We supply machine builders who place, pack and assemble small parts. They need a four-axis SCARA robot arm to build into their own cells, on a pedestal or at a table's edge, beside conveyors that run lower than the table. It works indoors, two shifts a day. Builders bolt it down, fit their own gripper, bring air and signals to the arm, and service it without unbolting it.

Our separate controller exists already. It has four 200 V servo outputs and 24 V at 1 A. A stop must not let the load drop, and an operator must be able to free the load by hand afterwards. Arm and controller will be assessed together to ISO 10218-1. We expect to sell 500 a year.

| Need | Target or limit |
|---|---|
| Reach | 800 mm, and inward to 350 mm from the shoulder axis |
| Vertical stroke | 400 mm, down to at least 200 mm below the mounting face |
| Payload | 10 kg |
| Turning ranges | shoulder ±130°, elbow ±150°, tool ±360° |
| Top speeds, one axis at a time | 375°/s, 600°/s, lift 1,100 mm/s, tool 2,000°/s |
| Repeatability in the plane | ±0.03 mm |
| Mounting | four M8 on a 150 mm square |
| Base with connectors, without cables | 200 × 300 mm |
| Height above mounting face | 900 mm |
| Mass | 30 kg |
| Gripper seat | round, 20 h7, 25 mm free, 10 mm passage through it |
| User lines to the outer arm | three 6 mm air tubes, one 25-pin signal line |
| Protection | IP20 |
| Manufacturing cost, without controller | €6,000 |

The designer's answer:

## What 10 kg at 800 mm asks

The payload weighs 98 N and puts 78 N m of tilt on the shoulder at full reach. With the arm's own weight I estimate 175 N m, still to be tested. Both arm joints turn about vertical axes, so they need no holding torque or brakes. The lift does.

The payload's inertia about the shoulder is 10 × 0.8² = 6.4 kg m². Shoulder and elbow at full speed together move the tool at 6.54 × 0.8 + 10.47 × 0.275 = 8.1 m/s.

## A long inner arm and a short outer one

I split the reach into 525 and 275 mm. Two arms of 400 mm would also fold far enough, but the payload's inertia about the elbow would rise from 0.76 to 1.6 kg m², and the elbow's gear with it. The price is that the outer arm's mass rides farther from the shoulder. Folded to 150°, the tool comes within 318 mm of the shoulder axis.

The elbow motor rides on the outer arm. Moving it to the shoulder, with a belt through the inner arm, would take 1.2 kg off the elbow. That saves 1.2 × 0.525² = 0.33 kg m², little beside the payload's 6.4, and adds a long belt.

The outer arm passes over the inner one, with 14 mm between them. The shoulder motor hangs inside the 166 mm high base, 8 mm above its floor. This keeps the arm low, so the tool reaches 222 mm below the mounting face.

## Joints without backlash

A planetary gear with 3 arcminutes of play would let the tool wander 0.7 mm at 800 mm. Both joints therefore use strain wave gears: size 25 at 80:1 for the shoulder, size 20 at 50:1 for the elbow.

| Axis | Motor | Rated / peak | Motor speed at top speed |
|---|---|---|---|
| Shoulder | 750 W | 63 / 137 N m | 5,000 rpm |
| Elbow | 400 W | 25 / 56 N m | 5,000 rpm |
| Lift | 200 W | 250 / 750 N | 4,950 rpm |
| Tool | 200 W | 7.5 / 15 N m | 4,170 rpm |

The shoulder motor gives 2.39 × 80 = 191 N m before losses, so the gear sets the limit, and the shoulder's drive is set to it. Even with a weightless arm, 137 N m accelerates the stretched payload at no more than 21 rad/s².

One crossed roller bearing carries each arm. It takes tilt within 13 mm of height, where a spaced pair would raise the arm. Its seats are 0.3 mm short, so clamp ring and arm press on the bearing rings and not on the housing or flange. An Oldham coupling takes up the offset between motor and gear, so the turned pilots need no matching.

## Lift and turn on one shaft

A ball screw beside a splined shaft would need its own guide and a carriage between the two. I use one 20 mm hollow shaft with both a screw track and straight tracks, and a turning nut for each. The cost is a coupling: turning the tool also lifts it unless the lift motor runs along.

The lift force is 0.64 N m × 1.5 × 2π / 0.020 m × 0.85 = 256 N. The shaft's length is the 400 mm stroke, 157 mm between the stop faces, 2 mm of overrun, two 12 mm collars and 29 mm of tool seat: 612 mm. Its top rises to 790 mm.

The tool needs 12.5:1. A single belt from a 16-tooth, 5 mm pinion would need a 200-tooth wheel, 318 mm across, in an arm 163 mm wide. A third strain wave gear, which starts at about 30:1, would need 10,000 rpm from its motor. Two belt stages do it, 20 to 80 and 16 to 50 teeth. The second belt pulls 15 / 0.0398 = 377 N at peak, against 560 N allowed.

Both these motors have brakes, because the shaft would screw itself down if either nut were free. The lift brake holds 1.27 × 1.5 × 2π / 0.020 = 598 N before friction, six times the payload. Brakes and lamp draw 0.74 A of the 1 A available.

## Three castings and one mould

Base, inner arm and outer-arm tray are sand cast in A356. A billet for the inner arm would weigh 17.7 kg, and no cutter could hollow it into a closed beam. A sand core can, with 5 mm walls. Dies for base and tray would have to be paid for by 500 arms a year, so these share the sand process. Drafts, cores and about 2 mm of machining stock follow from it.

The hub deck, which carries the whole tilting moment, is 14 mm thick at its boss and thins to 10 mm at the wall.

The cover is injection moulded ABS, 3 mm thick and drafted for one pull. Thermoforming would thin so deep a shell and leave every opening to be trimmed.

Gear housings, motor adapters and large pulleys are turned from 6061. Clamp rings, output flanges and the pinion shaft are C45. Plates and brackets are laser-cut sheet, which needs no tools of its own.

## Stops beyond the controller's limits

A striker under the inner arm meets urethane sleeves on steel posts at 130.4°. Steel meets steel at 133°, before the arm reaches the cable fitting. The sleeves are only 4 mm thick. At full speed the payload alone carries 137 J, or 34 kN averaged over those 4 mm, and the arm's own mass adds to it. They cushion a slow overrun; after a fast one they are replaced.

With one pair of post seats every cell would have to leave room for the full ±130°, while ISO 10218-1 asks for shoulder stops that can be set to a smaller range. The base's roof therefore has an ear on each side, between the foot screws, with two more seats. Moved there, a post stops the arm at 102° or 83°, and the controller's range is set to match. To move a post, the inner arm has to be unscrewed and lifted, because its hub overhangs the post's collar by 1.5 mm. The ears widen the base from 174 to 198 mm.

At the elbow a lug meets urethane pads at 150.6°. Downward, the lift ends on a urethane spring below the upper collar, which must take 108 N × 0.4 m = 43 J if payload and shaft fall. Whether spring, collar and the collar's wire ring bear that has to be worked out before release.

## Twelve lines past two joints

The gears' centre bores are 20 and 16 mm, too small for twelve cables and tubes. Hollow-shaft gears would cost more, so an outside conduit arches from the base to a point over the elbow axis. A gripped insert holds the lines at each end. In the base, the leads that leave a panel have loops, so the panels draw out with their plugs in place.

## Assembly and service

The gear units are built on the bench. The shaft, with its screw nut and holder, is lowered into the spline nut. The holder has no dowels: its screws stay loose until the shaft has been run through its stroke and has lined up the two nuts. Base, inner arm and outer arm are then stacked and screwed together.

For a belt change the nose ring and four cover screws come out, the cover slides up, and the nut holder runs up the shaft. The cover's window is closed all round, so replacing the cover means pulling the harness.

## Check against the brief

| Target | Verdict |
|---|---|
| Reach | Met: 800 mm, inward to 318 mm |
| Stroke | Met: 400 mm, to 222 mm below the face |
| Payload | Lift force met: 256 N against 108 N for payload and shaft; full-reach stiffness and bearing life to be tested. I estimate 0.55 mm of droop from the inner arm at 100 N |
| Ranges | Met by the joints; the tool axis has no stop beyond its range, the others have. The conduit's swing is to be tested |
| Speeds | Geared for them, with motors at up to 5,000 rpm; to be tested. Acceleration falls with payload |
| Repeatability | To be tested |
| Mounting | Met: four 9 mm holes for M8 on a 150 mm square |
| Service while bolted down | Met by layout: panels, cover, both arms and the shoulder's gear come off with the foot screws in place |
| Base size | As drawn 198 × 261 mm over ears, glands and screw heads. Longer shoulder buffers may add at most 2 mm to the width and 39 mm to the length; whether they fit is to be checked |
| Height | Shaft met: 790 mm at the top of the stroke. The conduit's arch, about 775 mm with the arm straight ahead, rises as the shoulder turns; to be tested |
| Mass | Estimated 28 kg, of which cables and conduit are about 1 kg; to be weighed |
| Gripper seat | Met in size: 20 h7, 29 mm free, 12 mm bore. The shaft's tracks run through the seat, so the gripper must clamp all round it; whether the builders' grippers can is still to be asked |
| User lines | Met: three tubes, one 25-pin socket |
| IP20 | To be tested |
| Holding and release | Brakes sized for it, to be tested; they hold through the belts, so a broken belt lets the load fall to its stop; the release button frees both brakes at once, so the load can sink unless it is held: whether an operator can hold it while pressing is to be tested, and if not, the release must be changed; the button needs the controller's 24 V, which stays on after a stop. The manual has the shaft lowered or propped before anyone reaches under it, and shows how to feed the button from a spare 24 V supply in a power cut. Whether a manual is guard enough against a broken belt stays open until arm and controller are assessed; if not, the shaft itself or both nuts need a brake that doesn't hold through a belt |
| ISO 10218-1 | Missed so far: the shoulder stops can be set to a smaller range, as the standard asks, but neither they nor the elbow's are sure to hold at full speed with the full payload, as it also asks. The rest is to be assessed |
| Two-shift duty | To be tested |
| 500 a year, €6,000 | Not costed; sand casting, belts, sheet parts and the outside conduit serve it |

The stops are the weakest point. The shoulder's are sacrificial at full speed. The elbow pads take an estimated 35 to 70 J, while the payload alone brings 41 J. Both joints need buffers with more travel, sized for payload and arm together at full speed. At the shoulder the cable fitting must move back to make room, and the load on posts and ears has to be worked out; at the elbow it must be checked that the 12° left before the castings meet are enough.

The model that follows still has the short buffers; the longer ones must be in it before it is released.

design.py (build123d, millimetres) builds the pieces and their assembly, and ends with product, the parts list, where each made piece names the folder of its shop programs. Its other words: bodies: what moves as one, the first standing still; joins: how the copies of a body hold; joints: a tree, each at 0 in the pose drawn; couples: gears, screws, belts and cables; cables: drawn only; order: each copy with the way it comes from, and how far; show: about six seconds of the product at work; stands: false if it is held, hung or bolted down; mounted: what a wall, door or bench holds; edge: stands at a table's edge; carries: the load of its use; yearly: how many are made in a year; spec: the ratings, loads, sizes and flows of such a product; drives: what moves each axis; tools: tool points with their payload; unit: two parts of one bought reducer or screw. Part 1 of 5:

FILE: design.py
"""Four-axis SCARA robot: 800 mm reach, 400 mm stroke, 10 kg. The arm points along +y; J1 stands on the origin."""

import math
from collections import namedtuple
from functools import cache
from types import SimpleNamespace

from build123d import *


UP, DOWN, FRONT, REAR, RIGHT, LEFT = (0, 0, 1), (0, 0, -1), (0, 1, 0), (0, -1, 0), (1, 0, 0), (-1, 0, 0)
ON, UNDER = (Align.CENTER, Align.CENTER, Align.MIN), (Align.CENTER, Align.CENTER, Align.MAX)
PITCH = {3: 0.5, 4: 0.7, 5: 0.8, 6: 1, 8: 1.25, 10: 1.5, 16: 2}  # ISO metric coarse
CLEAR = {3: 3.4, 4: 4.5, 5: 5.5, 6: 6.6, 8: 9, 10: 11}  # ISO 273 medium
HEAD = {3: 5.5, 4: 7, 5: 8.5, 6: 10, 8: 13, 10: 16}  # ISO 4762
WASHER = {4: (9, 0.8), 5: (10, 1), 6: (12, 1.6)}  # ISO 7089
CLINCH_HOLE = {3: 4.2, 4: 5.4}
FIT, PRESS = 0.04, 0.02  # off the diameter of a pilot; the interference of a press fit
LEAD_IN = 0.5
EDGE_BREAK = 0.4  # on the cut edges of castings that a hand meets
STOCK = 2  # on the machined faces of castings
DRAFT = math.tan(math.radians(2))

# A set of holes: at lists the mouths, and way looks out of them. Through holes: drill, tap, and bore (H7, with a lead-in).
# Holes with a floor: flat, blind (tapped), ream (H7), and seat (H7, with a lead-in).
Holes = namedtuple("Holes", "kind d depth at way")


def circle_of(pcd, count, z, start=0, centre=(0, 0)):
    turns = [math.radians(start + 360 * k / count) for k in range(count)]
    return [(centre[0] + pcd / 2 * math.cos(t), centre[1] + pcd / 2 * math.sin(t), z) for t in turns]


def both_sides(x, ys, z):
    return [(side * x, y, z) for y in ys for side in (1, -1)]


def at_height(points, z):
    return [(p[0], p[1], z) for p in points]


def drilled_depth(holes):
    """How deep the full diameter of the drill goes."""
    return holes.depth + {"blind": 2 * PITCH.get(holes.d, 0), "ream": 1}.get(holes.kind, 0)


# ---------------------------------------------------------------- axes
INNER_LENGTH, OUTER_LENGTH = 525, 275
J1_RANGE, J2_RANGE, STROKE, J4_RANGE = 130, 150, 400, 360
STROKE_ABOVE = 9  # of the stroke, above the shaft as drawn
ZERO_PIN = 4  # a setting pin of this size drops through two reamed holes when J1 or J2 stands at zero
PAYLOAD = 10  # kg
ARM_LEVEL, TRAY_LEVEL = 181, 258  # undersides of the two arms above the table

# ---------------------------------------------------------------- gear units
# Each is drawn along z, from the motor toward the output; z = 0 is the seat of the circular spline.
BEARING_AT, BEARING_WIDTH, SEAL_AT, SEAL_WIDTH, SEAL_GRIP = 28, 13, 14, 8, 0.15
OUTPUT_FACE, NIP = BEARING_AT + BEARING_WIDTH, 0.3
SEAT_END = OUTPUT_FACE - NIP  # both seats end short of the narrowest bearing (13 - 0.12), so that clamp ring and arm press on its rings alone
CLAMP_SCREWS, CLAMP_HEADS, CUP_WASHER, DISC_THICK, ADAPTER_SPIGOT, ADAPTER_PLAY = 12, {3: (6, 3.2), 4: (7.4, 4.2)}, 3, 2, 6, 0.06
# The wave generator floats on the Oldham coupling of its set, which takes up what the pilots between circular spline and motor leave off centre: 0.1 at worst.
OLDHAM_FLOAT, OLDHAM_THICK, OLDHAM_LUG, HUB_LENGTH, HUB_LIP = 0.5, 3, (5, 2), 20, 2
HUB_PROUD, END_DISC_THICK = 0.5, 3  # the hub stands proud of the motor's shaft, so that the end disc presses it against the shaft's shoulder
ORING_CORD, ORING_GROOVE = 1.5, (2, 1.17)  # width and depth: squeezed 22%, filled 75%
OUTPUT_PILOT, PILOT_HEIGHT, CUP_ROOM = 24, 4, 1
RING_SUNK = 3  # the shoulder's housing stands in a spot face of the base
J1 = SimpleNamespace(
    size=25, ratio=80, rated=63, peak=137, speed=375,
    spline_d=85, spline_w=10, spline_pcd=75, screw=4, spline_screw_l=16, pitch_d=63.5, cup=21.8,
    boss_d=40, boss_bore=20, boss_pcd=30, boss_thick=5.3, cup_screw=6, cup_screw_l=20,
    bearing=(60, 90), seal=(70, 80), cup_room=67, barrel_d=106, clamp_pcd=98, clamp_d=108, clamp_t=9, clamp_screw_l=14,
    mount=-RING_SUNK, flange_d=134, flange_t=17, mount_pcd=120, mount_dowel_at=60, spigot_d=106, spigot_play=0.16, foot=-21,
    adapter_t=14, adapter_pcd=96, adapter_screw_l=20, hub_d=22, oldham_d=36,
    arm_pcd=46, arm_screw=6, arm_screw_l=35, dowel=5)
J2 = SimpleNamespace(
    size=20, ratio=50, rated=25, peak=56, speed=600,
    spline_d=70, spline_w=7.5, spline_pcd=62, screw=3, spline_screw_l=12, pitch_d=50.8, cup=21.3,
    boss_d=32, boss_bore=16, boss_pcd=24, boss_thick=4.3, cup_screw=5, cup_screw_l=16,
    bearing=(50, 80), seal=(58, 72), cup_room=54, barrel_d=96, clamp_pcd=88, clamp_d=97, clamp_t=8, clamp_screw_l=12,
    mount=7, flange_d=106, flange_t=15, mount_pcd=96, mount_dowel_at=22.5, spigot_d=86, spigot_play=FIT, foot=-18,
    adapter_t=12, adapter_pcd=78, adapter_screw_l=20, hub_d=18, oldham_d=30,
    arm_pcd=38, arm_screw=5, arm_screw_l=30, dowel=4)
J1_ZERO = circle_of(J1.clamp_pcd, 1, 0, 30)

# AC servo motors with standard 80 and 60 mm flanges (pilots 70 and 50)
# end: the shaft's end, stepped down to the bore of the gear's hub; key: width, depth in the hub, and length
# sockets: the way that each looks and the way that its lead leaves, for power, encoder and brake
POWER, ENCODER, BRAKE = range(3)
SIDE_SOCKETS, FRONT_SOCKETS = ((RIGHT, DOWN), (LEFT, DOWN), (LEFT, REAR)), ((FRONT, RIGHT), (FRONT, LEFT))
MOTOR_750 = SimpleNamespace(side=80, corner=104, pilot=70, pcd=90, screw=5, flange=8, shaft=19, end=14, reach=35, key=(5, 2.3, 14), case=88, brake=0, sockets=FRONT_SOCKETS)
MOTOR_400 = SimpleNamespace(side=60, corner=80, pilot=50, pcd=70, screw=4, flange=6, shaft=14, end=11, reach=30, key=(4, 1.8, 14), case=75, brake=0, sockets=SIDE_SOCKETS)
MOTOR_200 = SimpleNamespace(side=60, corner=80, pilot=50, pcd=70, screw=4, flange=6, shaft=11, reach=30, key=None, case=56, brake=36, sockets=SIDE_SOCKETS)
MOTOR_SCREW = {"J1": 16, "J2": 12, "J3": 10, "J4": 10}
J1.motor, J2.motor = MOTOR_750, MOTOR_400
ENCODER_LENGTH, MOTOR_PILOT_HEIGHT, SHAFT_FLAT, FLAT_LENGTH, END_THREAD = 24, 3, 1, 24, 12
PLUG, SOCKET_HEIGHT, SOCKET_AT = (14, 16, 8), 4, 12
TONGUES, ENTRIES = ((10, 12), (7, 14), (12, 8)), (6.6, 5.6, 3.6)  # of the three plugs: none enters another's socket, and each takes one lead

# ---------------------------------------------------------------- base
BASE_HALF, BASE_FRONT, BASE_REAR, BASE_HEIGHT = 64, 74, -145, 166
BASE_CHAMFER, BASE_CORNER, BASE_REAR_CORNER, BASE_NOSE = (5, 14), 14, 3, 8
BASE_WALL, BASE_END_WALL, BASE_ROOF, BASE_FLOOR = 6, 8, 12, 11
FOOT_HALF, FOOT_THICK, FOOT_CORNERS, FOOT_EDGE, FOOT_PATTERN, FOOT_FIRST = 87, 13, (22, 14), 1.5, 150, 32.5
RELIEF_HALF, RELIEF_DEPTH, RELIEF_CORNER = 43, 5, 4
PANEL_THICK = 1.5
REAR_PANEL, REAR_PANEL_Z, FRONT_PANEL, FRONT_PANEL_Z = (116, 152, 4), 89, (98, 136, 6), 80  # width, height, corner
REAR_WINDOW, REAR_LUG, FRONT_WINDOW = (54, 17, 152), (43, 36), (35, 20, 132)
CONDUIT_Y, CONDUIT_D, CONDUIT_THREAD, CONDUIT_BORE = -111, 40, 40, 33
FITTING_D, FITTING_HEIGHT, FITTING_SOCKET, FITTING_TAIL, FITTING_NECK, FITTING_FOOT = 55, 32, 20, 20, 48, (54, 4)
INSERT_LENGTH, INSERT_SEAT, INSERT_GRIP, TRUNKS = 20, 30.5, 0.4, {"signal": 9, "power": 15}
# What runs through the conduit: diameter, and its place there as radius and angle
LANES = {"J2 power": (6, 11.5, 170), "J3 power": (6, 11.5, 210), "J4 power": (6, 11.5, 130), "J2 encoder": (5, 11.5, 50), "J3 encoder": (5, 11.5, 330), "J4 encoder": (5, 11.5, 10),
         "brakes": (4, 11.5, 90), "earth": (3, 6, 90), "user lines": (6, 4, 0), "red air": (6, 4, 180), "green air": (6, 11.5, 290), "yellow air": (6, 11.5, 250)}
J1_STOP_RADIUS, J1_STOP_ANGLE, BUFFER_D, BUFFER_HEIGHT = 86.5, 149, 26, 13
# Each buffer is a urethane sleeve on a steel post, which is screwed into a boss under the roof
BUFFER_CORE, BUFFER_SLEEVE, BUFFER_GRIP, BUFFER_THREAD, BUFFER_RUN_OUT, BUFFER_BOSS, BUFFER_SOCKET = 18, (2, 11), 0.4, 16, 3.5, (30, 26), (8.1, 6)
J1_STOPS = both_sides(J1_STOP_RADIUS * math.sin(math.radians(J1_STOP_ANGLE)), [J1_STOP_RADIUS * math.cos(math.radians(J1_STOP_ANGLE))], BASE_HEIGHT)
# For a smaller range the posts move to spare seats in the roof's ears, where they stop the arm at 102 or 83 degrees
SPARE_STOP_ANGLES, STOP_EAR = (121, 102), (99, -4, -59)  # the ears: half their span, and front and rear at their ends
SPARE_STOPS = [p for turn in map(math.radians, SPARE_STOP_ANGLES) for p in both_sides(J1_STOP_RADIUS * math.sin(turn), [J1_STOP_RADIUS * math.cos(turn)], BASE_HEIGHT)]

# The foot takes four M8 socket screws
FOOT_HOLES = Holes("drill", CLEAR[8], FOOT_THICK + 1, both_sides(FOOT_PATTERN / 2, (FOOT_FIRST, FOOT_FIRST - FOOT_PATTERN), 0), DOWN)
FOOT_SEATS = Holes("flat", 14, 4, at_height(FOOT_HOLES.at, FOOT_THICK), UP)
RING_SEAT = BASE_HEIGHT - RING_SUNK
BASE_RING_SEAT = Holes("flat", J1.flange_d + 2, RING_SUNK, [(0, 0, BASE_HEIGHT)], UP)
BASE_BORE = Holes("bore", J1.spigot_d, BASE_ROOF, [(0, 0, RING_SEAT)], UP)
BASE_CONDUIT_HOLE = Holes("drill", CONDUIT_THREAD + 0.5, BASE_ROOF, [(0, CONDUIT_Y, BASE_HEIGHT)], UP)
BASE_GEAR_HOLES = Holes("tap", 6, BASE_ROOF, circle_of(J1.mount_pcd, 6, RING_SEAT, 30), UP)
BASE_GEAR_DOWEL = Holes("ream", J1.dowel, 7, circle_of(J1.mount_pcd, 1, RING_SEAT, J1.mount_dowel_at), UP)
BASE_STOP_SEATS = Holes("flat", BUFFER_THREAD + 0.2, BUFFER_RUN_OUT, J1_STOPS, UP)
BASE_STOP_HOLES = Holes("tap", BUFFER_THREAD, BUFFER_BOSS[1] - BUFFER_RUN_OUT, at_height(J1_STOPS, BASE_HEIGHT - BUFFER_RUN_OUT), UP)
BASE_SPARE_SEATS = Holes("flat", BUFFER_THREAD + 0.2, BUFFER_RUN_OUT, SPARE_STOPS, UP)
BASE_SPARE_HOLES = Holes("tap", BUFFER_THREAD, BUFFER_BOSS[1] + 2 - BUFFER_RUN_OUT, at_height(SPARE_STOPS, BASE_HEIGHT - BUFFER_RUN_OUT), UP)  # through the drafted underside
BASE_USER_HOLES = Holes("tap", 4, BASE_ROOF, both_sides(53, [-126], BASE_HEIGHT), UP)
BASE_EARTH_HOLE = Holes("tap", 4, BASE_FLOOR - RELIEF_DEPTH, [(0, CONDUIT_Y, RELIEF_DEPTH)], DOWN)  # its screw is reached through the conduit's hole
REAR_HOLES = Holes("blind", 4, 8, [(x, BASE_REAR, z) for x in (-50, 50) for z in (29, 159)], REAR)
FRONT_HOLES = Holes("blind", 4, 8, [(x, BASE_FRONT, z) for x in (-42, 42) for z in (20, 140)], FRONT)

# On the rear panel: x and height
AIR_PITCH, AIR_THREAD, GLAND_THREAD, DSUB_SCREWS = 27, 14, 25, 47.04  # D-sub size B, 25 pins
AIR_PORTS = [(-37, 142 - k * AIR_PITCH) for k in range(3)]
GLANDS, REAR_DSUB, EARTH = [(-12, 79), (-12, 44)], (2, 126), (-37, 45)
BRACKET_SCREWS = [(39, 119), (39, 89)]

# Harness bracket and battery board
BRACKET_X, BRACKET_FLANGE, BRACKET_REACH, BRACKET_TOP, SHEET_RADIUS = 51, 19, 83, 136, 2
BOARD_THICK, STANDOFF = 1.6, 6
BATTERY_BOARD, BATTERY_BOARD_AT, BOARD_INSET = (64, 50), (-101, 109), 4
TRUNK_SOCKET, CELL_SOCKET, ENCODER_SOCKETS = (0, -17), (19, -17), [(-20, -2), (-11, 11), (11, 11), (20, -2)]  # on the board; its x runs to the rear
# The power connector hangs under a shelf of the bracket, in line with its gland: the trunk enters its rear half, the harness its front half
JUNCTION_AT, JUNCTION_SIZE, JUNCTION_SCREWS, JUNCTION_EAR, JUNCTION_TONGUE = (GLANDS[1][0], -100, GLANDS[1][1]), (46, 16, 16), 56, 3, (42, 8, 12)
POLE_PITCH, POLE_ROWS = 3.6, 7
SHELF_Z, SHELF_HALF, SHELF_END = JUNCTION_AT[2] + JUNCTION_SIZE[2] / 2, 13, JUNCTION_AT[0] - JUNCTION_SCREWS / 2 - 6
BRACKET_Z = (SHELF_Z + SHEET_RADIUS + PANEL_THICK, BRACKET_TOP)
LUG_PALM, LUG_REACH, LOCK_WASHER = (8, 1.6, 4.2), 14, 0.5  # earth lugs: width, thickness and tube

# The backup cell, size AA, lies in a clip on the inside of the front panel
CELL_Z, CELL_D, CELL_LENGTH, CLIP_SIZE, CLIP_FLOOR, CLIP_REACH = 95, 14.5, 50.5, (58, 17, 12), 2, 13
CLIP_STUDS = [(0, CELL_Z + s * CLIP_REACH) for s in (-1, 1)]

# ---------------------------------------------------------------- inner arm (z = 0 is its underside)
ARM_HEIGHT, HUB_R, ELBOW_R, WAIST, NECK_R, WAIST_END, ARM_EDGE = 63, 75, 68, 52, 60, 190, 3
ARM_WALL = 5
LUG_R, LUG_HALF, STEP_HEIGHT, ELBOW_FLAT, ELBOW_BLEND = 79, 18, 27, 50, 25
LUG_EDGE, STEP_BROKEN = 1, 38  # the round on the lug; degrees to each side over which the step's edge is broken
CAP_D, CAP_SEAT, CAP_THICK, CAP_OPENING, CAP_PCD = 108, 65, 9, 76, 89
J1_FACE = RING_SEAT - J1.mount + OUTPUT_FACE - ARM_LEVEL
TRAY_PAD = 1
J2_SEAT = J2.mount - TRAY_PAD  # the seat of the elbow's circular spline above the tray's underside
J2_FACE = TRAY_LEVEL + J2_SEAT - OUTPUT_FACE - ARM_LEVEL
HUB_ROOM, HUB_DECK, HUB_ROOT, ELBOW_RECESS, ELBOW_DECK = 68, (37, 51), 6, 58, (23, 32)
HUB_DECK_FLAT, HUB_DECK_RIM = 42, 47  # the hub's deck carries the whole tilting moment: it is thickest at the boss and tapers to the wall
HATCH_D, HATCH_CAP, HATCH_PCD, HATCH_RIM = 64, 88, 77, 8
HATCHES = [INNER_LENGTH / 2, INNER_LENGTH]
STRIKER_D, STRIKER_HEIGHT, STRIKER_SUNK, STRIKER_FLOOR, STRIKER_SCREW, STRIKER_BOSS = 30, 20, 8, 9.5, 10, 25  # it stands in a close seat
SPARE_HOLES = both_sides(35, [INNER_LENGTH - 88], ARM_HEIGHT)  # two M8 holes, closed by sunk screws
ELBOW, J2_ZERO = (0, INNER_LENGTH), (-42, -52)

# The elbow's stop: a lug on the J2 housing meets a urethane pad on each flank of a steel block, which stands in a pocket of the recess.
# Each pad is shut in by block, pocket and housing, and has room to bulge behind.
J2_STOP_ANGLE, STOP_LUG_HALF, STOP_LUG_R, STOP_LUG_ROOT = 150.6, 6, 57, 2.5
STOP_PAD, STOP_PAD_FROM, STOP_PAD_ROOM = (17, 12, 18), 49, 5.5  # along the lug's path, across it, and high
STOP_BLOCK_WIDTH, STOP_BLOCK_BACK, STOP_BLOCK_CORNER, STOP_BLOCK_SCREWS, STOP_BLOCK_PLAY = 20, -84, 4.5, (-63, -76), 0.1
STOP_TURN = 180 - J2_STOP_ANGLE - STOP_LUG_HALF  # of the pads' faces, from the arm's middle

# Seats, pilots and screw holes of the inner arm
ARM_J1_SEATS = Holes("flat", 13, 1.5, circle_of(J1.arm_pcd, 8, HUB_DECK[1]), UP)
ARM_J1_HOLES = Holes("drill", CLEAR[J1.arm_screw], HUB_DECK[1] - J1_FACE, at_height(ARM_J1_SEATS.at, J1_FACE), DOWN)
ARM_J1_DOWEL = Holes("ream", J1.dowel, 7, circle_of(J1.arm_pcd, 1, J1_FACE, 22.5), DOWN)
ARM_J2_SEATS = Holes("flat", 11, 1.5, circle_of(J2.arm_pcd, 8, ELBOW_DECK[0], centre=ELBOW), DOWN)
ARM_J2_HOLES = Holes("drill", CLEAR[J2.arm_screw], J2_FACE - ELBOW_DECK[0], at_height(ARM_J2_SEATS.at, J2_FACE), UP)
ARM_J2_DOWEL = Holes("ream", J2.dowel, 7, circle_of(J2.arm_pcd, 1, J2_FACE, 180 - 22.5, ELBOW), UP)
ARM_J1_PILOT = Holes("bore", OUTPUT_PILOT, ARM_J1_HOLES.depth, [(0, 0, J1_FACE)], DOWN)
ARM_J2_PILOT = Holes("bore", OUTPUT_PILOT, ARM_J2_HOLES.depth, [(*ELBOW, J2_FACE)], UP)
ARM_CAP_HOLES = Holes("tap", 4, 8, circle_of(CAP_PCD, 4, CAP_SEAT), UP)
ARM_CAP_BORE = Holes("bore", CAP_OPENING, ARM_CAP_HOLES.depth, [(0, 0, CAP_SEAT)], UP)
ARM_HATCH_SEATS = Holes("flat", HATCH_CAP + 1, PANEL_THICK, [(0, y, 0) for y in HATCHES], DOWN)
ARM_SPARE_SEATS = Holes("flat", 16, 4.5, SPARE_HOLES, UP)
ARM_SPARE_HOLES = Holes("tap", 8, 11.5, at_height(SPARE_HOLES, ARM_HEIGHT - ARM_SPARE_SEATS.depth), UP)
ARM_STRIKER_SEAT = Holes("flat", STRIKER_D + 0.1, STRIKER_SUNK, [(0, J1_STOP_RADIUS, 0)], DOWN)
ARM_STRIKER_HOLE = Holes("tap", STRIKER_SCREW, STRIKER_BOSS - STRIKER_SUNK, [(0, J1_STOP_RADIUS, STRIKER_SUNK)], DOWN)
ARM_STOP_HOLES = Holes("blind", 6, 10.5, [(0, INNER_LENGTH + y, J2_FACE) for y in STOP_BLOCK_SCREWS], UP)
ARM_J1_ZERO = Holes("ream", ZERO_PIN, CAP_SEAT - HUB_DECK[0] + 1, at_height(J1_ZERO, CAP_SEAT), UP)
ARM_J2_ZERO = Holes("ream", ZERO_PIN, 8, [(J2_ZERO[0], INNER_LENGTH + J2_ZERO[1], ARM_HEIGHT)], UP)
ARM_HATCH_HOLES = Holes("tap", 3, HATCH_RIM - PANEL_THICK, [p for y in HATCHES for p in circle_of(HATCH_PCD, 4, PANEL_THICK, 45, (0, y))], DOWN)

# ---------------------------------------------------------------- outer arm (origin on J2, z = 0 is the tray's underside)
TAIL, NOSE, SIDE_R = (-22, 66.5), (284.5, 57), 680  # arcs of its plan: centre and radius
TRAY_RIM, TRAY_LIP, TRAY_WALL, TRAY_FLOOR, TRAY_SEAT, TRAY_DRAFT = 48, 51, 6, 5, 7, math.tan(math.radians(1.2))
KEEL_REAR, KEEL_R, KEEL_DEPTH, BOSS_D, BOSS_DEPTH, BOSS_BORE = 207, (44, 35), 12, 62, 29, 40
SUMP_AT, SUMP_R, SUMP_DEPTH, SUMP_RELIEF, NUT_SEAT, NUT_POCKET, LIP_PLAY = 203, (28, 33), 8, (20, 0.5), 16, 8, 0.3
SHAFT_AT = (0, OUTER_LENGTH)
FLAT_WIDTH, FLAT_HEIGHT, FLAT_CORNER, FLAT_SCREWS, SIDE_FLAT, NOSE_FLAT = 30, 12, 3, 20, (124, 78), 337  # machined pads for the user's fittings
COVER_TOP, COVER_WALL, COVER_DRAFT, COVER_EDGE, SEAM = 254, 3, math.tan(math.radians(1.75)), 3.5, 0.8
COVER_SLOPE, COVER_DECK, COVER_BEND = [(145, COVER_TOP), (233, 152)], (350, 139), 14
CREASE_AT, CREASE_FALL, LEDGE, LEDGE_FROM, LEDGE_TO = (37, 162), 0.108, 12, -10, 255
CREASE_BLEND = (0.6, 1.6)  # to each side of the ledge's two creases, where it fades and at the nose: R3 or more
COVER_FILLET, TURRET_EDGE = COVER_WALL / 2, (2, 1)  # in the cover's inside corners; at the turret's top, outside and round the stop sleeve
TURRET_D, TURRET_TOP, NOSE_RING_D, NOSE_RING_TOP, NOSE_RING_BORE = 62, 163, 56, 177, 40  # the ring's bore passes the upper collar, and leaves 10 round the shaft
NOSE_THREAD, NOSE_PITCH, NOSE_SPIGOT = 50, 1.5, 13  # the ring screws into the stop sleeve, and so holds the cover's nose
NOSE_CORD, NOSE_ORING = 2, 47  # an O-ring, stretched into the thread's relief, presses on the cover, and keeps the ring from working loose
WINDOW_HALF, WINDOW_FRONT = 32, 107

# Ball screw spline, size 20 with a lead of 20
SHAFT_D, SHAFT_BORE, SHAFT_LENGTH, SHAFT_TIP, LEAD = 20, 12, 612, 169, 20
NUT_D, NUT_RING_D, NUT_FLANGE, NUT_FLANGE_PCD, NUT_PCD, NUT_PILOT = 43.5, 56, (72, 6), 64, 34, 2
SPLINE_FACE, SPLINE_LENGTH, SPLINE_TAIL, SCREW_FACE, SCREW_LENGTH, SCREW_TAIL = 34, 63, 31, 53, 48, 39
COLLAR_D, COLLAR_HEIGHT, COLLAR_SLIT, COLLAR_SCREW_AT, COLLAR_SEAT, TOOL_END = 36, 12, 1.5, 14, 3.5, 29
NUT_BUFFER_D, NUT_BUFFER_HEIGHT = 36, 9  # the upward stop: a urethane cap on the spline nut's end, under the boss
NUT_BUFFER_BORE, NUT_BUFFER_SKIRT, NUT_BUFFER_GRIP = 22, 6, 0.6  # its skirt grips the nut's tail
SNAP_WIRE, SNAP_AT, SNAP_GAP, SNAP_PLAY = 2, 3, 4, 0.1  # a DIN 7993 wire ring backs the upper collar, whose cone presses it into its groove

# Belts and pulleys, 3GT and 5GT. A groove has a root radius, flanks of 8 degrees and rounded tips; form is half a tooth of the belt.
TOOTH_3 = SimpleNamespace(pitch=3, back=0.9, land=0.38, root=0.87, depth=1.17, tip=0.25, form=[(0.3, 1.07), (0.63, 0.83), (0.82, 0.47), (0.91, 0)])
TOOTH_5 = SimpleNamespace(pitch=5, back=1.1, land=0.57, root=1.45, depth=2, tip=0.5, form=[(0.5, 1.83), (1.05, 1.45), (1.36, 0.85), (1.52, 0)])
GROOVE_FLANK, BELT_PLAY = 8, 1.5
LIFT_BELT = SimpleNamespace(tooth=TOOTH_5, teeth=82, width=9, small=24, large=36, z=55.5)  # good for 250 N; the peak of J3 pulls 100
ROLL_BELT = SimpleNamespace(tooth=TOOTH_5, teeth=67, width=20, small=16, large=50, z=37.75)  # good for 560 N; the peak of J4 pulls 377, its brake 400
MOTOR_BELT = SimpleNamespace(tooth=TOOTH_3, teeth=130, width=12, small=20, large=80, z=19.5)  # good for 240 N; peak and brake pull 134


def pitch_radius(tooth, count):
    return tooth.pitch * count / (2 * math.pi)


def tip_radius(tooth, count):
    return round(pitch_radius(tooth, count) - tooth.land, 2)


def centres(belt):
    """The distance between the pulleys at which the belt is taut."""
    small, large, span = pitch_radius(belt.tooth, belt.small), pitch_radius(belt.tooth, belt.large), 100
    for _ in range(20):
        lean = math.asin((large - small) / span)
        span = (belt.tooth.pitch * belt.teeth - math.pi * (large + small) - 2 * lean * (large - small)) / (2 * math.cos(lean))
    return round(span, 2)


J3_MOTOR_Y, IDLER_Y = OUTER_LENGTH - centres(LIFT_BELT), OUTER_LENGTH - centres(ROLL_BELT)
J4_MOTOR_Y = IDLER_Y - centres(MOTOR_BELT)
# Motor plates, idler, nut holder, user plate and its legs
PLATE_SIZE, PLATE_SCREWS, SLOT_PLAY, POST_HEIGHT, J4_PLATE_Z = (112, 60, 4), (48, 14), 4, 20, 39
J3_PLATE_Z = TRAY_LIP + POST_HEIGHT
IDLER_FLANGE, IDLER_SCREWS, IDLER_BARREL, IDLER_Z, IDLER_BEARING = (104, 36, 5), (46, 9), 34, (-4, 19), (12, 28, 8)  # 6001-2Z C3, greased for life
# The inner rings turn under the belts' pull, and sit tight on a ground k5 seat. The outer rings sit in one bore, against two circlips between them
PINION_SEAT = IDLER_BEARING[0] + 0.01
CIRCLIP_GROOVE, CIRCLIP_THICK, CIRCLIP_BACK, CIRCLIP_LUG, CIRCLIP_HOLE, CIRCLIP_GAP = (29.4, 1.3), 1.2, 2.9, 4.8, 2, 5.4  # DIN 472 28 x 1.2
IDLER_BETWEEN = (IDLER_Z[0] + IDLER_BEARING[2], IDLER_Z[1] - IDLER_BEARING[2])
BELL_Z, BELL_WEB, BELL_BORE, BELL_PCD, BELL_PILOT = (13, 26), (20, 23), 62, 42, 16
PINION_FLANGE, PINION_BORE, PINION_KEY, BELT_DISC_D = 50, 10, (3, 1.4, 18), 29
PINION_Z = (ROLL_BELT.z - (ROLL_BELT.width + BELT_PLAY) / 2, ROLL_BELT.z + (ROLL_BELT.width + BELT_PLAY) / 2)
HOLDER_Y, HOLDER_X, HOLDER_PLATE, HOLDER_NOSE, HOLDER_BOSS, HOLDER_SEAT = (252, 282), (43, 53), (70, 89), 41, (62, 91.5), 16.5
# The downward stop: a urethane spring stands on the holder's boss, round the screw nut's tail. The upper collar lands on its cap,
# which slides in the bell of the stop sleeve.
BUMPER, BUMPER_PRELOAD, BUMPER_CAP, BUMPER_LIP, BUMPER_PLAY = (45, 58, 22), 0.5, 6, 2, 0.5
SLEEVE_D, SLEEVE_BELL, SLEEVE_FLANGE, SLEEVE_PCD = 55, 66, (82, 4), 74
USER_PLATE_Y, USER_HALF, USER_FLANGE, USER_THICK = (-45, 121), 46, 26, 2
USER_TOP = COVER_TOP - COVER_WALL
LEG_Y, LEG_FOOT, LEG_SCREWS, LEG_SCREW_X, LEG_SCREW_Z = (5, 58), 66, (18, 45), 59, USER_TOP - 17
LEG_FLANGE, LEG_FLANGE_FROM = 11, 60  # each leg is a channel, and a brace joins the two between the motors
BRACE_Y, BRACE_Z, BRACE_SCREW_Z, BRACE_WINDOW = (25, 43), (58, 150), (66, 142), 56
BRAKE_BOARD, BRAKE_BOARD_Z = (40, 52), 182
BRAKE_SOCKETS = [(10, -12), (-12, 0), (-12, -12), (-12, 12), (10, 12)]  # inlet, J3 brake, J4 brake, lamp, button
UPPER_AIR = [(20, 96 - k * AIR_PITCH) for k in range(3)]
LAMP_AT, BUTTON_AT, UPPER_DSUB, PILOT_THREAD = (-20, 66), (-20, 45), (0, 72), 12
COVER_SCREWS = both_sides(27, (-37, 113), COVER_TOP)
BOSS_R, RIB, TRAY_GEAR_DECK = 7, 6.5, 10

# Seats and screw holes of the tray
TRAY_GEAR_PAD = Holes("flat", J2.mount_pcd + 9, STOCK, [(0, 0, TRAY_GEAR_DECK + STOCK)], UP)
TRAY_GEAR_HOLES = Holes("drill", CLEAR[5], TRAY_GEAR_DECK + TRAY_PAD, circle_of(J2.mount_pcd, 8, -TRAY_PAD), DOWN)
TRAY_GEAR_DOWEL = Holes("ream", J2.dowel, 7, circle_of(J2.mount_pcd, 1, -TRAY_PAD, 180 - J2.mount_dowel_at), DOWN)
TRAY_ZERO = Holes("ream", ZERO_PIN, 13, [(*J2_ZERO, 12)], UP)
TRAY_NUT_HOLES = Holes("blind", 4, 8, circle_of(NUT_FLANGE_PCD, 6, NUT_SEAT, 30, SHAFT_AT), UP)
TRAY_IDLER_HOLES = Holes("tap", 4, TRAY_SEAT, both_sides(IDLER_SCREWS[0], (IDLER_Y - IDLER_SCREWS[1], IDLER_Y + IDLER_SCREWS[1]), TRAY_SEAT), UP)
TRAY_J4_HOLES = Holes("blind", 5, 10, both_sides(PLATE_SCREWS[0], (J4_MOTOR_Y - PLATE_SCREWS[1], J4_MOTOR_Y + PLATE_SCREWS[1]), J4_PLATE_Z), UP)
TRAY_J3_HOLES = Holes("blind", 5, 10, both_sides(PLATE_SCREWS[0], (J3_MOTOR_Y - PLATE_SCREWS[1], J3_MOTOR_Y + PLATE_SCREWS[1]), TRAY_LIP), UP)
TRAY_LEG_HOLES = Holes("blind", 4, 10, both_sides(LEG_SCREW_X, LEG_SCREWS, TRAY_LIP), UP)
TRAY_HOLDER_HOLES = Holes("blind", 5, 14, both_sides(sum(HOLDER_X) / 2, (HOLDER_Y[0] + 6, HOLDER_Y[1] - 6), TRAY_LIP), UP)
TRAY_BORE = Holes("bore", J2.spigot_d, TRAY_GEAR_HOLES.depth + 1, [(0, 0, -TRAY_PAD)], DOWN)
TRAY_NUT_SEAT = Holes("seat", NUT_RING_D, NUT_SEAT + NUT_POCKET, [(*SHAFT_AT, NUT_SEAT)], UP)
TRAY_SHAFT_HOLE = Holes("drill", BOSS_BORE, BOSS_DEPTH - NUT_POCKET, [(*SHAFT_AT, -BOSS_DEPTH)], DOWN)
TRAY_NUT_PAD = Holes("flat", NUT_FLANGE[0] + 7, STOCK, [(*SHAFT_AT, NUT_SEAT + STOCK)], UP)
TRAY_IDLER_PADS = Holes("flat", 17, STOCK, at_height(TRAY_IDLER_HOLES.at, TRAY_SEAT + STOCK), UP)
TRAY_J4_PADS = Holes("flat", 17, STOCK, at_height(TRAY_J4_HOLES.at, J4_PLATE_Z + STOCK), UP)
# Two milled reliefs keep cast faces off what runs close to them: the end of the idler's shaft, and the J4 belt between the holder's pedestals
TRAY_SUMP_RELIEF = Holes("flat", SUMP_RELIEF[0], STOCK + SUMP_RELIEF[1], [(0, IDLER_Y, STOCK - SUMP_DEPTH)], UP)
TRAY_BELT_RELIEF = Holes("flat", 2 * HOLDER_X[0], TRAY_LIP - PINION_Z[0] + BELT_PLAY, [(*SHAFT_AT, TRAY_LIP)], UP)
TRAY_EARTH_HOLE = Holes("blind", 4, 8, [(0, -66, 12)], UP)
TRAY_EARTH_PAD = Holes("flat", 17, STOCK, at_height(TRAY_EARTH_HOLE.at, TRAY_EARTH_HOLE.at[0][2] + STOCK), UP)
TRAY_FLAT_HOLES = [Holes("blind", 4, 6, [(side * SIDE_FLAT[1], SIDE_FLAT[0] + s * FLAT_SCREWS / 2, 4.5) for s in (-1, 1)], (side, 0, 0)) for side in (1, -1)]
TRAY_FLAT_HOLES += [Holes("blind", 4, 6, both_sides(FLAT_SCREWS / 2, [NOSE_FLAT], 4.5), FRONT)]


# ================================================================ features
class Drilled(BasePartObject):
    """A set of holes, cut from the part that is being built; mouth is a chamfer on their edges."""

    def __init__(self, holes, mouth=0):
        down = lambda d, depth, top=0.0: Solid.make_cylinder(d / 2, depth + top, Plane((0, 0, -depth)))
        hole = down(holes.d, holes.depth + (1 if holes.kind in ("drill", "tap", "bore") else 0), LEAD_IN)
        mouth = LEAD_IN if holes.kind in ("bore", "seat") else mouth
        if mouth:
            hole = hole.fuse(cone((0, 0), holes.d / 2, holes.d / 2 + mouth + LEAD_IN, -mouth, LEAD_IN))
        if holes.kind in ("blind", "ream"):
            hole = hole.fuse(down(holes.d - PITCH[holes.d] if holes.kind == "blind" else holes.d - 0.2, drilled_depth(holes)))
        super().__init__(Part([Plane(p, z_dir=holes.way).location * hole for p in holes.at]), mode=Mode.SUBTRACT)


def lathe_section(points):
    """The half section of a round piece from its corners (radius, z)."""
    return Face(Wire.make_polygon([(r, 0, z) for r, z in points]))


def steps(*rows, edge=LEAD_IN, inside=False):
    """The outline of stepped diameters, rows (d, from, to) with z rising; the corners that stand out get a chamfer."""
    way, points = (1 if inside else -1), []
    for k, (d, low, high) in enumerate(rows):
        for z, other, along in ((low, rows[k - 1] if k else None, 1), (high, rows[k + 1] if k + 1 < len(rows) else None, -1)):
            proud = other is None or way * (other[0] - d) > 2 * edge
            points += [(d / 2 + way * edge, z), (d / 2, z + along * edge)][::along] if proud and edge else [(d / 2, z)]
    return points


def turned(outside, inside=None):
    return lathe_section(outside + (inside[::-1] if inside else [(0, outside[-1][1]), (0, outside[0][1])]))


def rounded_polygon(points, plane=Plane.XY):
    """A sketch from corners (u, v) or (u, v, radius)."""
    with BuildSketch() as sketch:
        Polygon(*[p[:2] for p in points], align=None)
        for p in points:
            if len(p) > 2:
                fillet(sketch.vertices().sort_by_distance((p[0], p[1], 0))[0], p[2])
    return plane * sketch.sketch


def mirrored(half):
    """Corners from the centre line round to the centre line, and their mirror image."""
    return half + [(-p[0], *p[1:]) for p in half[::-1] if p[0]]


def prism(sketch, way, low, high):
    return Solid.extrude(sketch.face().moved(Location(Vector(way) * low)), Vector(way) * (high - low))


def cone(at, r_low, r_high, low, high):
    return Solid.make_cone(r_low, r_high, high - low, Plane((at[0], at[1], low)))


def faces_at(part, level):
    """The level faces at one height, the largest last."""
    return part.faces().filter_by(Plane.XY).filter_by_position(Axis.Z, level - 0.1, level + 0.1).sort_by(SortBy.AREA)


def edge_break(edge, way):
    """What the chamfer mill takes off a line or arc of a face that looks toward way. Seen from there, the metal lies right of the edge."""
    start, way = edge @ 0, Vector(way)
    out, reach = way.cross(edge % 0), EDGE_BREAK + LEAD_IN
    corners = [start - out * reach + way * LEAD_IN, start + (out + way) * LEAD_IN, start + out * LEAD_IN - way * reach]
    return Solid.sweep(Face(Wire.make_polygon(corners)), edge)


# ================================================================ base
def roofed(level, half, way=1):
    """Corners of a face that carries machining stock, drafted from the parting in the middle."""
    return [(0, level + way * (STOCK * 0.75 + half * DRAFT * 0.6)), (half - 1, level + way * STOCK * 0.75), (half, level)]


def base_plan(half, front_r, rear_r):
    def end(level, r, way):
        middle, edge, start = roofed(level, half - r, way)
        bulge = r * (1 - math.sqrt(0.5))
        return [Edge.make_line(middle, edge), Edge.make_line(edge, start), Edge.make_three_point_arc(start, (half - bulge, level - way * bulge), (half, level - way * r))]

    right = [*end(BASE_FRONT, front_r, 1), Edge.make_line((half, BASE_FRONT - front_r), (half, BASE_REAR + rear_r)), *end(BASE_REAR, rear_r, -1)]
    return Face(Wire(right + [e.mirror(Plane.YZ) for e in right]))


def window(half, low, high, lug=None):
    """A cored opening in an end wall; its sills are drafted from the parting."""
    rise = half * DRAFT
    side = [(lug[0], low, 4), (lug[0], lug[1], 4), (half, lug[1] + 1, 3)] if lug else [(half, low, 6)]
    return rounded_polygon(mirrored([(0, low - rise), *side, (half, high, 6), (0, high + rise)]), Plane.XZ)


@cache
def base_core(prints=0):
    """The room inside the base and its openings, which run on by the length of the core prints."""
    inner, reach = BASE_HALF - BASE_WALL, prints or 2 * STOCK
    with BuildPart() as core:
        with Locations((0, (BASE_FRONT + BASE_REAR) / 2, BASE_FLOOR)):
            Box(2 * inner, BASE_FRONT - BASE_REAR - 2 * BASE_END_WALL, BASE_HEIGHT - BASE_ROOF - BASE_FLOOR, align=ON)
        for x, y, z in REAR_HOLES.at + FRONT_HOLES.at:  # bosses behind the panel screws
            if z < BASE_HEIGHT - BASE_ROOF:
                with Locations((math.copysign(inner + abs(x) - 6, x) / 2, y, z + (8 if z > 100 else -8))):
                    Box(inner - abs(x) + 6, 28, 28, mode=Mode.SUBTRACT)
        for x, y, z in J1_STOPS:  # and under the buffers
            with Locations((math.copysign(inner + abs(x) - BUFFER_BOSS[0] / 2, x) / 2, y, z)):
                Box(inner - abs(x) + BUFFER_BOSS[0] / 2, *BUFFER_BOSS, align=UNDER, mode=Mode.SUBTRACT)
        fillet(core.edges(), 2.5)
        add(cone((0, 0), J1.mount_pcd / 2 + 6, J1.mount_pcd / 2 + 9, RING_SEAT - BASE_ROOF, BASE_HEIGHT - BASE_ROOF), mode=Mode.SUBTRACT)  # the roof keeps its thickness under the spot face
        add(prism(window(*REAR_WINDOW, REAR_LUG), FRONT, BASE_REAR - reach, BASE_REAR + 2 * BASE_END_WALL))
        add(prism(window(*FRONT_WINDOW), FRONT, BASE_FRONT - 2 * BASE_END_WALL, BASE_FRONT + reach))
        with Locations((0, 0, BASE_HEIGHT - 2 * BASE_ROOF)):
            Cylinder(J1.spigot_d / 2 - STOCK, 2 * BASE_ROOF + reach, align=ON)
    return core.part


def stop_ears():
    """The ears of the roof as cast, drafted from the parting: one block through the blank, which the core hollows."""
    half, front, rear = STOP_EAR
    rise, low, top = half * DRAFT, BASE_HEIGHT - BUFFER_BOSS[1], BASE_HEIGHT + STOCK
    with BuildPart() as ears:
        add(prism(rounded_polygon(mirrored([(0, rear - rise), (half, rear, 20), (half, front, 10), (0, front + rise)])), UP, low - 10, top + 10))
        add(prism(rounded_polygon(mirrored([(0, low - rise), (half, low), (half, top), (0, top + rise)]), Plane.XZ), FRONT, rear - 10, front + 10), mode=Mode.INTERSECT)
    return ears.part


@cache
def base_blank():
    """The outside of the base as cast, parted at x = 0."""
    sole, crown = roofed(0, FOOT_HALF, -1), roofed(BASE_HEIGHT, BASE_HALF - BASE_CHAMFER[0])
    lean = (FOOT_HALF - BASE_HALF) * DRAFT / 2
    end = mirrored([*sole, (FOOT_HALF, FOOT_THICK - lean), (BASE_HALF, FOOT_THICK + lean, 3), (BASE_HALF, BASE_HEIGHT - BASE_CHAMFER[1]), *crown[::-1]])
    with BuildPart() as blank:
        add(prism(base_plan(BASE_HALF, BASE_CORNER, BASE_REAR_CORNER), UP, FOOT_THICK, BASE_HEIGHT + 10))
        add(prism(base_plan(FOOT_HALF, *FOOT_CORNERS), UP, -10, FOOT_THICK + 4), mode=Mode.ADD)
        add(prism(rounded_polygon(end, Plane.XZ), FRONT, BASE_REAR - 10, BASE_FRONT + 10), mode=Mode.INTERSECT)
        fillet(blank.edges().filter_by(Axis.Y).filter_by(lambda e: abs(e.center().X) > FOOT_HALF - 1 and e.center().Z > FOOT_THICK / 2), FOOT_EDGE)  # it runs on round the foot's corners
        add(stop_ears())
    return blank.part


@cache
def base_milled():
    side = [(BASE_REAR, 0), (BASE_FRONT, 0), (BASE_FRONT, BASE_HEIGHT, BASE_NOSE), (BASE_REAR, BASE_HEIGHT)]
    relief = mirrored([(RELIEF_HALF, -5), (RELIEF_HALF, RELIEF_DEPTH, RELIEF_CORNER)])
    with BuildPart() as base:
        add(base_blank())
        add(prism(rounded_polygon(side, Plane.YZ), RIGHT, -STOP_EAR[0] - 1, STOP_EAR[0] + 1), mode=Mode.INTERSECT)  # the four milled faces
        add(base_core(), mode=Mode.SUBTRACT)
        add(prism(rounded_polygon(relief, Plane.XZ), FRONT, BASE_REAR - 1, BASE_FRONT + 1), mode=Mode.SUBTRACT)
    return base.part


def panel_seat(part, way):
    return part.faces().filter_by(Plane.XZ).sort_by(Axis((0, 0, 0), way))[-1]


def seat_edges(way):
    """The square edges round a panel's seat, each with the metal on its right: the relief, the feet's tops with their coves, and the roof's slopes."""
    seat = panel_seat(base_milled(), way)
    edges = seat.outer_wire().edges()
    relief = edges.filter_by_position(Axis.X, -RELIEF_HALF - 1, RELIEF_HALF + 1).filter_by_position(Axis.Z, 0, FOOT_THICK)
    feet = edges.filter_by_position(Axis.Z, FOOT_THICK, FOOT_THICK + 3).filter_by(lambda e: e.length > 2)
    slopes = edges.filter_by_position(Axis.Z, BASE_HEIGHT - BASE_CHAMFER[1] / 2, BASE_HEIGHT - 1)
    return [e if seat.is_inside(e @ 0.5 - Vector(way).cross(e % 0.5) * EDGE_BREAK) else e.reversed() for e in (*relief, *feet, *slopes)]


def roof_sides(roof):
    """The edges along the roof's sides and round its ears, each with the metal on its right."""
    edges = roof.outer_wire().edges().filter_by(lambda e: abs(e.center().X) > 1)
    return [e if roof.is_inside(e @ 0.5 - Vector(UP).cross(e % 0.5) * EDGE_BREAK) else e.reversed() for e in edges]


def make_base():
    with BuildPart() as base:
        add(base_milled())
        for way in (FRONT, REAR):  # the edges of the windows
            chamfer(panel_seat(base, way).inner_wires().edges(), EDGE_BREAK)
        for holes in (BASE_RING_SEAT, BASE_BORE, BASE_CONDUIT_HOLE, FOOT_HOLES, BASE_GEAR_HOLES, BASE_GEAR_DOWEL, BASE_STOP_SEATS, BASE_STOP_HOLES,
                      BASE_SPARE_HOLES, BASE_EARTH_HOLE, REAR_HOLES, FRONT_HOLES):
            Drilled(holes)
        for holes in (FOOT_SEATS, BASE_USER_HOLES, BASE_SPARE_SEATS):
            Drilled(holes, EDGE_BREAK)
        roof = faces_at(base, BASE_HEIGHT)[-1]
        soles = [edge for face in faces_at(base, 0) for edge in face.outer_wire().edges()]
        chamfer([*soles, *roof.outer_wire().edges().filter_by(lambda e: abs(e.center().X) <= 1)], EDGE_BREAK)  # round both soles, and at the roof's rear and round its spot face
        for edge in roof_sides(roof):
            add(edge_break(edge, UP), mode=Mode.SUBTRACT)
        for way in (FRONT, REAR):
            for edge in seat_edges(way):
                add(edge_break(edge, way), mode=Mode.SUBTRACT)
    return base.part


BUFFER_TIP = 2 - BUFFER_BOSS[1]
BUFFER_POST_OUTLINE = ([*steps((BUFFER_THREAD, BUFFER_TIP, 0), edge=1.5)[:2], *steps((BUFFER_THREAD, BUFFER_TIP, 0), (BUFFER_D, 0, BUFFER_SLEEVE[0]), (BUFFER_CORE, BUFFER_SLEEVE[0], BUFFER_HEIGHT))[2:]], None)


def buffer_socket(inset=0):
    """For a hexagon key; its corners keep the cutter's radius."""
    corners = circle_of((BUFFER_SOCKET[0] - 2 * inset) / math.cos(math.pi / 6), 6, 0)
    return rounded_polygon([(x, y, 1.2 - inset) for x, y, _ in corners])


def make_buffer_post():
    with BuildPart() as post:
        add(make_round(BUFFER_POST_OUTLINE))
        extrude(Pos(0, 0, BUFFER_HEIGHT) * buffer_socket(), BUFFER_SOCKET[1], dir=DOWN, mode=Mode.SUBTRACT)
    return post.part


def dsub_shell(length, width):
    taper = width * math.tan(math.radians(10))
    return rounded_polygon([(-width / 2, -length / 2, 2.5), (width / 2, taper - length / 2, 2.5), (width / 2, length / 2 - taper, 2.5), (-width / 2, length / 2, 2.5)])


def dsub_cutout():
    with BuildSketch() as cutout:
        add(dsub_shell(40.5, 10.5))
        with GridLocations(0, DSUB_SCREWS, 1, 2):
            Circle(1.6)
    return cutout.sketch


def make_rear_panel():
    """Drawn as seen from behind the robot, with its inner face on z = 0."""
    with BuildPart() as panel:
        with BuildSketch():
            with Locations((0, REAR_PANEL_Z)):
                RectangleRounded(*REAR_PANEL)
            for places, d in (([(x, z) for x, _, z in REAR_HOLES.at] + BRACKET_SCREWS, CLEAR[4]), (AIR_PORTS, AIR_THREAD + 0.3), (GLANDS, GLAND_THREAD + 0.3), ([EARTH], CLINCH_HOLE[4])):
                with Locations(*places):
                    Circle(d / 2, mode=Mode.SUBTRACT)
            with Locations(REAR_DSUB):
                add(dsub_cutout(), mode=Mode.SUBTRACT)
        extrude(amount=PANEL_THICK)
    return panel.part


def make_front_panel():
    with BuildPart() as panel:
        with BuildSketch():
            with Locations((0, FRONT_PANEL_Z)):
                RectangleRounded(*FRONT_PANEL)
            with Locations(*[(x, z) for x, _, z in FRONT_HOLES.at]):
                Circle(CLEAR[4] / 2, mode=Mode.SUBTRACT)
            with Locations(*CLIP_STUDS):  # for flush M3 studs
                Circle(3 / 2, mode=Mode.SUBTRACT)
        extrude(amount=PANEL_THICK)
    return panel.part


def board_holes(size):
    return [(x * (size[0] / 2 - BOARD_INSET), y * (size[1] / 2 - BOARD_INSET)) for x in (-1, 1) for y in (-1, 1)]


# Holes in the bracket's web, y and height; and in its shelf
BRACKET_STANDOFFS = [(BATTERY_BOARD_AT[0] + u, BATTERY_BOARD_AT[1] + v) for u, v in board_holes(BATTERY_BOARD)]
SHELF_HOLES = Holes("drill", CLINCH_HOLE[3], PANEL_THICK, [(JUNCTION_AT[0] + s * JUNCTION_SCREWS / 2, JUNCTION_AT[1], SHELF_Z) for s in (-1, 1)], DOWN)


def make_harness_bracket():
    x, y, t, r = BRACKET_X, BASE_REAR, PANEL_THICK, SHEET_RADIUS
    angle = [(x - BRACKET_FLANGE, y), (x, y, r + t), (x, y + BRACKET_REACH), (x - t, y + BRACKET_REACH), (x - t, y + t, r), (x - BRACKET_FLANGE, y + t)]
    shelf = [(SHELF_END, SHELF_Z), (x, SHELF_Z, r + t), (x, BRACKET_TOP), (x - t, BRACKET_TOP), (x - t, SHELF_Z + t, r), (SHELF_END, SHELF_Z + t)]
    with BuildPart() as bracket:
        add(prism(rounded_polygon(angle), UP, *BRACKET_Z))
        add(prism(rounded_polygon(shelf, Plane.XZ), FRONT, JUNCTION_AT[1] - SHELF_HALF, JUNCTION_AT[1] + SHELF_HALF))
        Drilled(Holes("drill", CLINCH_HOLE[4], t, [(u, y, z) for u, z in BRACKET_SCREWS], REAR))
        Drilled(Holes("drill", CLINCH_HOLE[3], t, [(x, v, z) for v, z in BRACKET_STANDOFFS], RIGHT))
        Drilled(SHELF_HOLES)
    return bracket.part


def make_board(size):
    with BuildPart() as board:
        with BuildSketch():
            Rectangle(*size)
            with Locations(*board_holes(size)):
                Circle(1.6, mode=Mode.SUBTRACT)
        extrude(amount=BOARD_THICK)
    return board.part


def make_battery_board():
    return make_board(BATTERY_BOARD)


def make_brake_board():
    return make_board(BRAKE_BOARD)

# ================================================================ gear units
def housing_outline(j):
    """The elbow's barrel is turned to the tip of its stop lug."""
    barrel = j.barrel_d if j is J1 else 2 * STOP_LUG_R
    rows = [(j.spigot_d - j.spigot_play, j.foot, j.mount), (j.flange_d, j.mount, j.mount + j.flange_t), (barrel, j.mount + j.flange_t, SEAT_END)]
    bores = [(j.spline_d, j.foot, 0), (j.cup_room, 0, SEAL_AT), (j.seal[1], SEAL_AT, BEARING_AT), (j.bearing[1], BEARING_AT, SEAT_END)]
    return steps(*rows), steps(*bores, inside=True)


def housing_holes(j):
    holes = {"circular spline": Holes("blind", j.screw, j.spline_screw_l - j.spline_w + 1, circle_of(j.spline_pcd, 12, 0), DOWN),
             "adapter": Holes("blind", j.screw, j.adapter_screw_l - j.adapter_t + 1, circle_of(j.adapter_pcd, 4, j.foot), DOWN),
             "dowel": Holes("ream", j.dowel, 6, circle_of(j.mount_pcd, 1, j.mount, j.mount_dowel_at), DOWN),
             "clamp ring": Holes("blind", j.screw, 10.5, circle_of(j.clamp_pcd, CLAMP_SCREWS, SEAT_END, 180 / CLAMP_SCREWS), UP)}
    if j is J2:  # screwed through the tray; the shoulder's is screwed down from above
        return {**holes, "tray": Holes("blind", 5, 10, at_height(TRAY_GEAR_HOLES.at, j.mount), DOWN)}
    top, sunk = j.mount + j.flange_t, 8
    return {**holes, "zero pin": Holes("ream", ZERO_PIN, 8, at_height(J1_ZERO, SEAT_END), UP), "screw heads": Holes("flat", 11, sunk, at_height(BASE_GEAR_HOLES.at, top), UP),
            "base screws": Holes("drill", CLEAR[6], j.flange_t - sunk, at_height(BASE_GEAR_HOLES.at, top - sunk), UP)}


def lugged_barrel():
    """The plan of the elbow's barrel with its stop lug."""
    with BuildSketch() as plan:
        reach = 2 * STOP_LUG_R
        Polygon((0, 0), *[(side * reach * math.tan(math.radians(STOP_LUG_HALF)), reach) for side in (1, -1)], align=None)
        Circle(STOP_LUG_R, mode=Mode.INTERSECT)
        Circle(J2.barrel_d / 2)
        fillet(plan.vertices().filter_by(lambda v: 1 < v.Y < J2.barrel_d / 2), STOP_LUG_ROOT)
    return plan.sketch


def clamp_outline(j):
    """Its bore is that of the housing's shoulder, so the two press on the outer ring face to face."""
    return steps((j.clamp_d, 0, j.clamp_t), edge=0.3), steps((j.seal[1], 0, j.clamp_t), edge=0.3, inside=True)


def clamp_holes(j):
    (head_d, sunk), places = CLAMP_HEADS[j.screw], housing_holes(j)["clamp ring"].at
    holes = {"screw heads": Holes("flat", head_d, sunk, at_height(places, j.clamp_t), UP), "screws": Holes("drill", CLEAR[j.screw], j.clamp_t - sunk, at_height(places, j.clamp_t - sunk), UP)}
    return {**holes, "zero pin": Holes("drill", ZERO_PIN + 0.5, j.clamp_t, at_height(J1_ZERO, j.clamp_t), UP)} if j is J1 else holes


def washer_outline(j):
    return steps((j.boss_d, 0, CUP_WASHER), edge=0.3), steps((j.boss_bore - 2, 0, CUP_WASHER), edge=0.3, inside=True)


def washer_holes(j):
    return Holes("drill", CLEAR[j.cup_screw], CUP_WASHER, circle_of(j.boss_pcd, 8, CUP_WASHER, 22.5), UP)


def adapter_outline(j):
    groove, spigot = j.foot + 2, j.spline_d - ADAPTER_PLAY
    rows = [(j.spigot_d - 0.5, j.foot - j.adapter_t, j.foot), (spigot, j.foot, j.foot + ADAPTER_SPIGOT)]
    outside = steps(*rows)
    floor, end = j.spline_d / 2 - ORING_GROOVE[1], groove + ORING_GROOVE[0]
    outside[-2:-2] = [(spigot / 2, groove), (floor, groove), (floor, end), (spigot / 2, end)]
    return outside, steps((j.motor.pilot, j.foot - j.adapter_t, j.foot + ADAPTER_SPIGOT), inside=True)


def adapter_holes(j):
    face = j.foot - j.adapter_t
    return [Holes("blind", j.motor.screw, j.adapter_t - 5, circle_of(j.motor.pcd, 4, face, 45), DOWN),
            Holes("drill", CLEAR[j.screw], j.adapter_t, circle_of(j.adapter_pcd, 4, face), DOWN)]


def motor_ring_bore(j):
    """A second O-ring lies in a groove under the motor's flange."""
    return j.motor.pilot + 4


def output_outline(j):
    """A skirt for the lip seal hangs over the flexspline's cup, whose boss is screwed to the floor inside it."""
    outside = steps((j.seal[0], SEAL_AT + 1, BEARING_AT), (j.bearing[0], BEARING_AT, SEAT_END))
    return outside, steps((skirt_bore(j), SEAL_AT + 1, j.cup), (j.boss_bore, j.cup, SEAT_END), inside=True)


def skirt_bore(j):
    return j.seal[0] - 5


def plug_outline(j):
    """Pressed through the output flange, it centres the flexspline at one end and the arm at the other."""
    rows = [(j.boss_bore - FIT / 2, j.cup - 3, j.cup), (j.boss_bore + 2 * PRESS, j.cup + LEAD_IN, SEAT_END), (OUTPUT_PILOT - FIT, SEAT_END, OUTPUT_FACE + PILOT_HEIGHT)]
    return steps(*rows), None


def output_holes(j):
    """All are blind, so no grease gets past the seal."""
    return [Holes("blind", j.cup_screw, 2.2 * j.cup_screw, circle_of(j.boss_pcd, 8, j.cup, 22.5), DOWN),
            Holes("blind", j.arm_screw, 12.5, circle_of(j.arm_pcd, 8, SEAT_END), UP),
            Holes("ream", j.dowel, 6, circle_of(j.arm_pcd, 1, SEAT_END, 22.5), UP)]


def shaft_tip(j):
    return j.foot - j.adapter_t + j.motor.reach


def make_round(outline, holes=()):
    with BuildPart() as piece:
        revolve(turned(*outline), Axis.Z)
        for each in holes:
            Drilled(each)
    return piece.part


def make_adapter(j):
    (width, depth), middle = ORING_GROOVE, (motor_ring_bore(j) + ORING_CORD) / 2
    with BuildPart() as adapter:
        add(make_round(adapter_outline(j), adapter_holes(j)))
        with BuildSketch(Plane.XY.offset(j.foot - j.adapter_t)):
            Circle(middle + width / 2)
            Circle(middle - width / 2, mode=Mode.SUBTRACT)
        extrude(amount=depth, mode=Mode.SUBTRACT)
    return adapter.part


def make_output_flange(j):
    with BuildPart() as flange:
        add(make_round(output_outline(j), output_holes(j)))
        with BuildSketch(Plane.XY.offset(j.cup)):  # room for the cup's floor to flex
            Circle(skirt_bore(j) / 2)
            Circle(j.boss_d / 2, mode=Mode.SUBTRACT)
        extrude(amount=CUP_ROOM, mode=Mode.SUBTRACT)
    return flange.part


def make_flat_ring(outer, inner, thick, places=(), screw=4):
    with BuildPart() as ring:
        with BuildSketch():
            Circle(outer / 2)
            if inner:
                Circle(inner / 2, mode=Mode.SUBTRACT)
            if places:
                with Locations(*at_height(places, 0)):
                    Circle(CLEAR[screw] / 2, mode=Mode.SUBTRACT)
        extrude(amount=thick)
    return ring.part


def make_clamp_ring(j):
    return make_round(clamp_outline(j), clamp_holes(j).values())


def make_washer_ring(j):
    return make_round(washer_outline(j), [washer_holes(j)])


def make_end_disc(j):
    return make_flat_ring(j.hub_d, CLEAR[j.motor.screw], END_DISC_THICK)


def make_j1_housing():
    return make_round(housing_outline(J1), housing_holes(J1).values())


def make_j2_housing():
    with BuildPart() as housing:
        add(make_round(housing_outline(J2), housing_holes(J2).values()))
        with BuildSketch(Plane.XY.offset(J2.mount + J2.flange_t)):
            Circle(STOP_LUG_R + 1)
            add(lugged_barrel(), mode=Mode.SUBTRACT)
        extrude(amount=OUTPUT_FACE, mode=Mode.SUBTRACT)
    return housing.part


def make_j1_adapter():
    return make_adapter(J1)


def make_j2_adapter():
    return make_adapter(J2)


def make_j1_output_flange():
    return make_output_flange(J1)
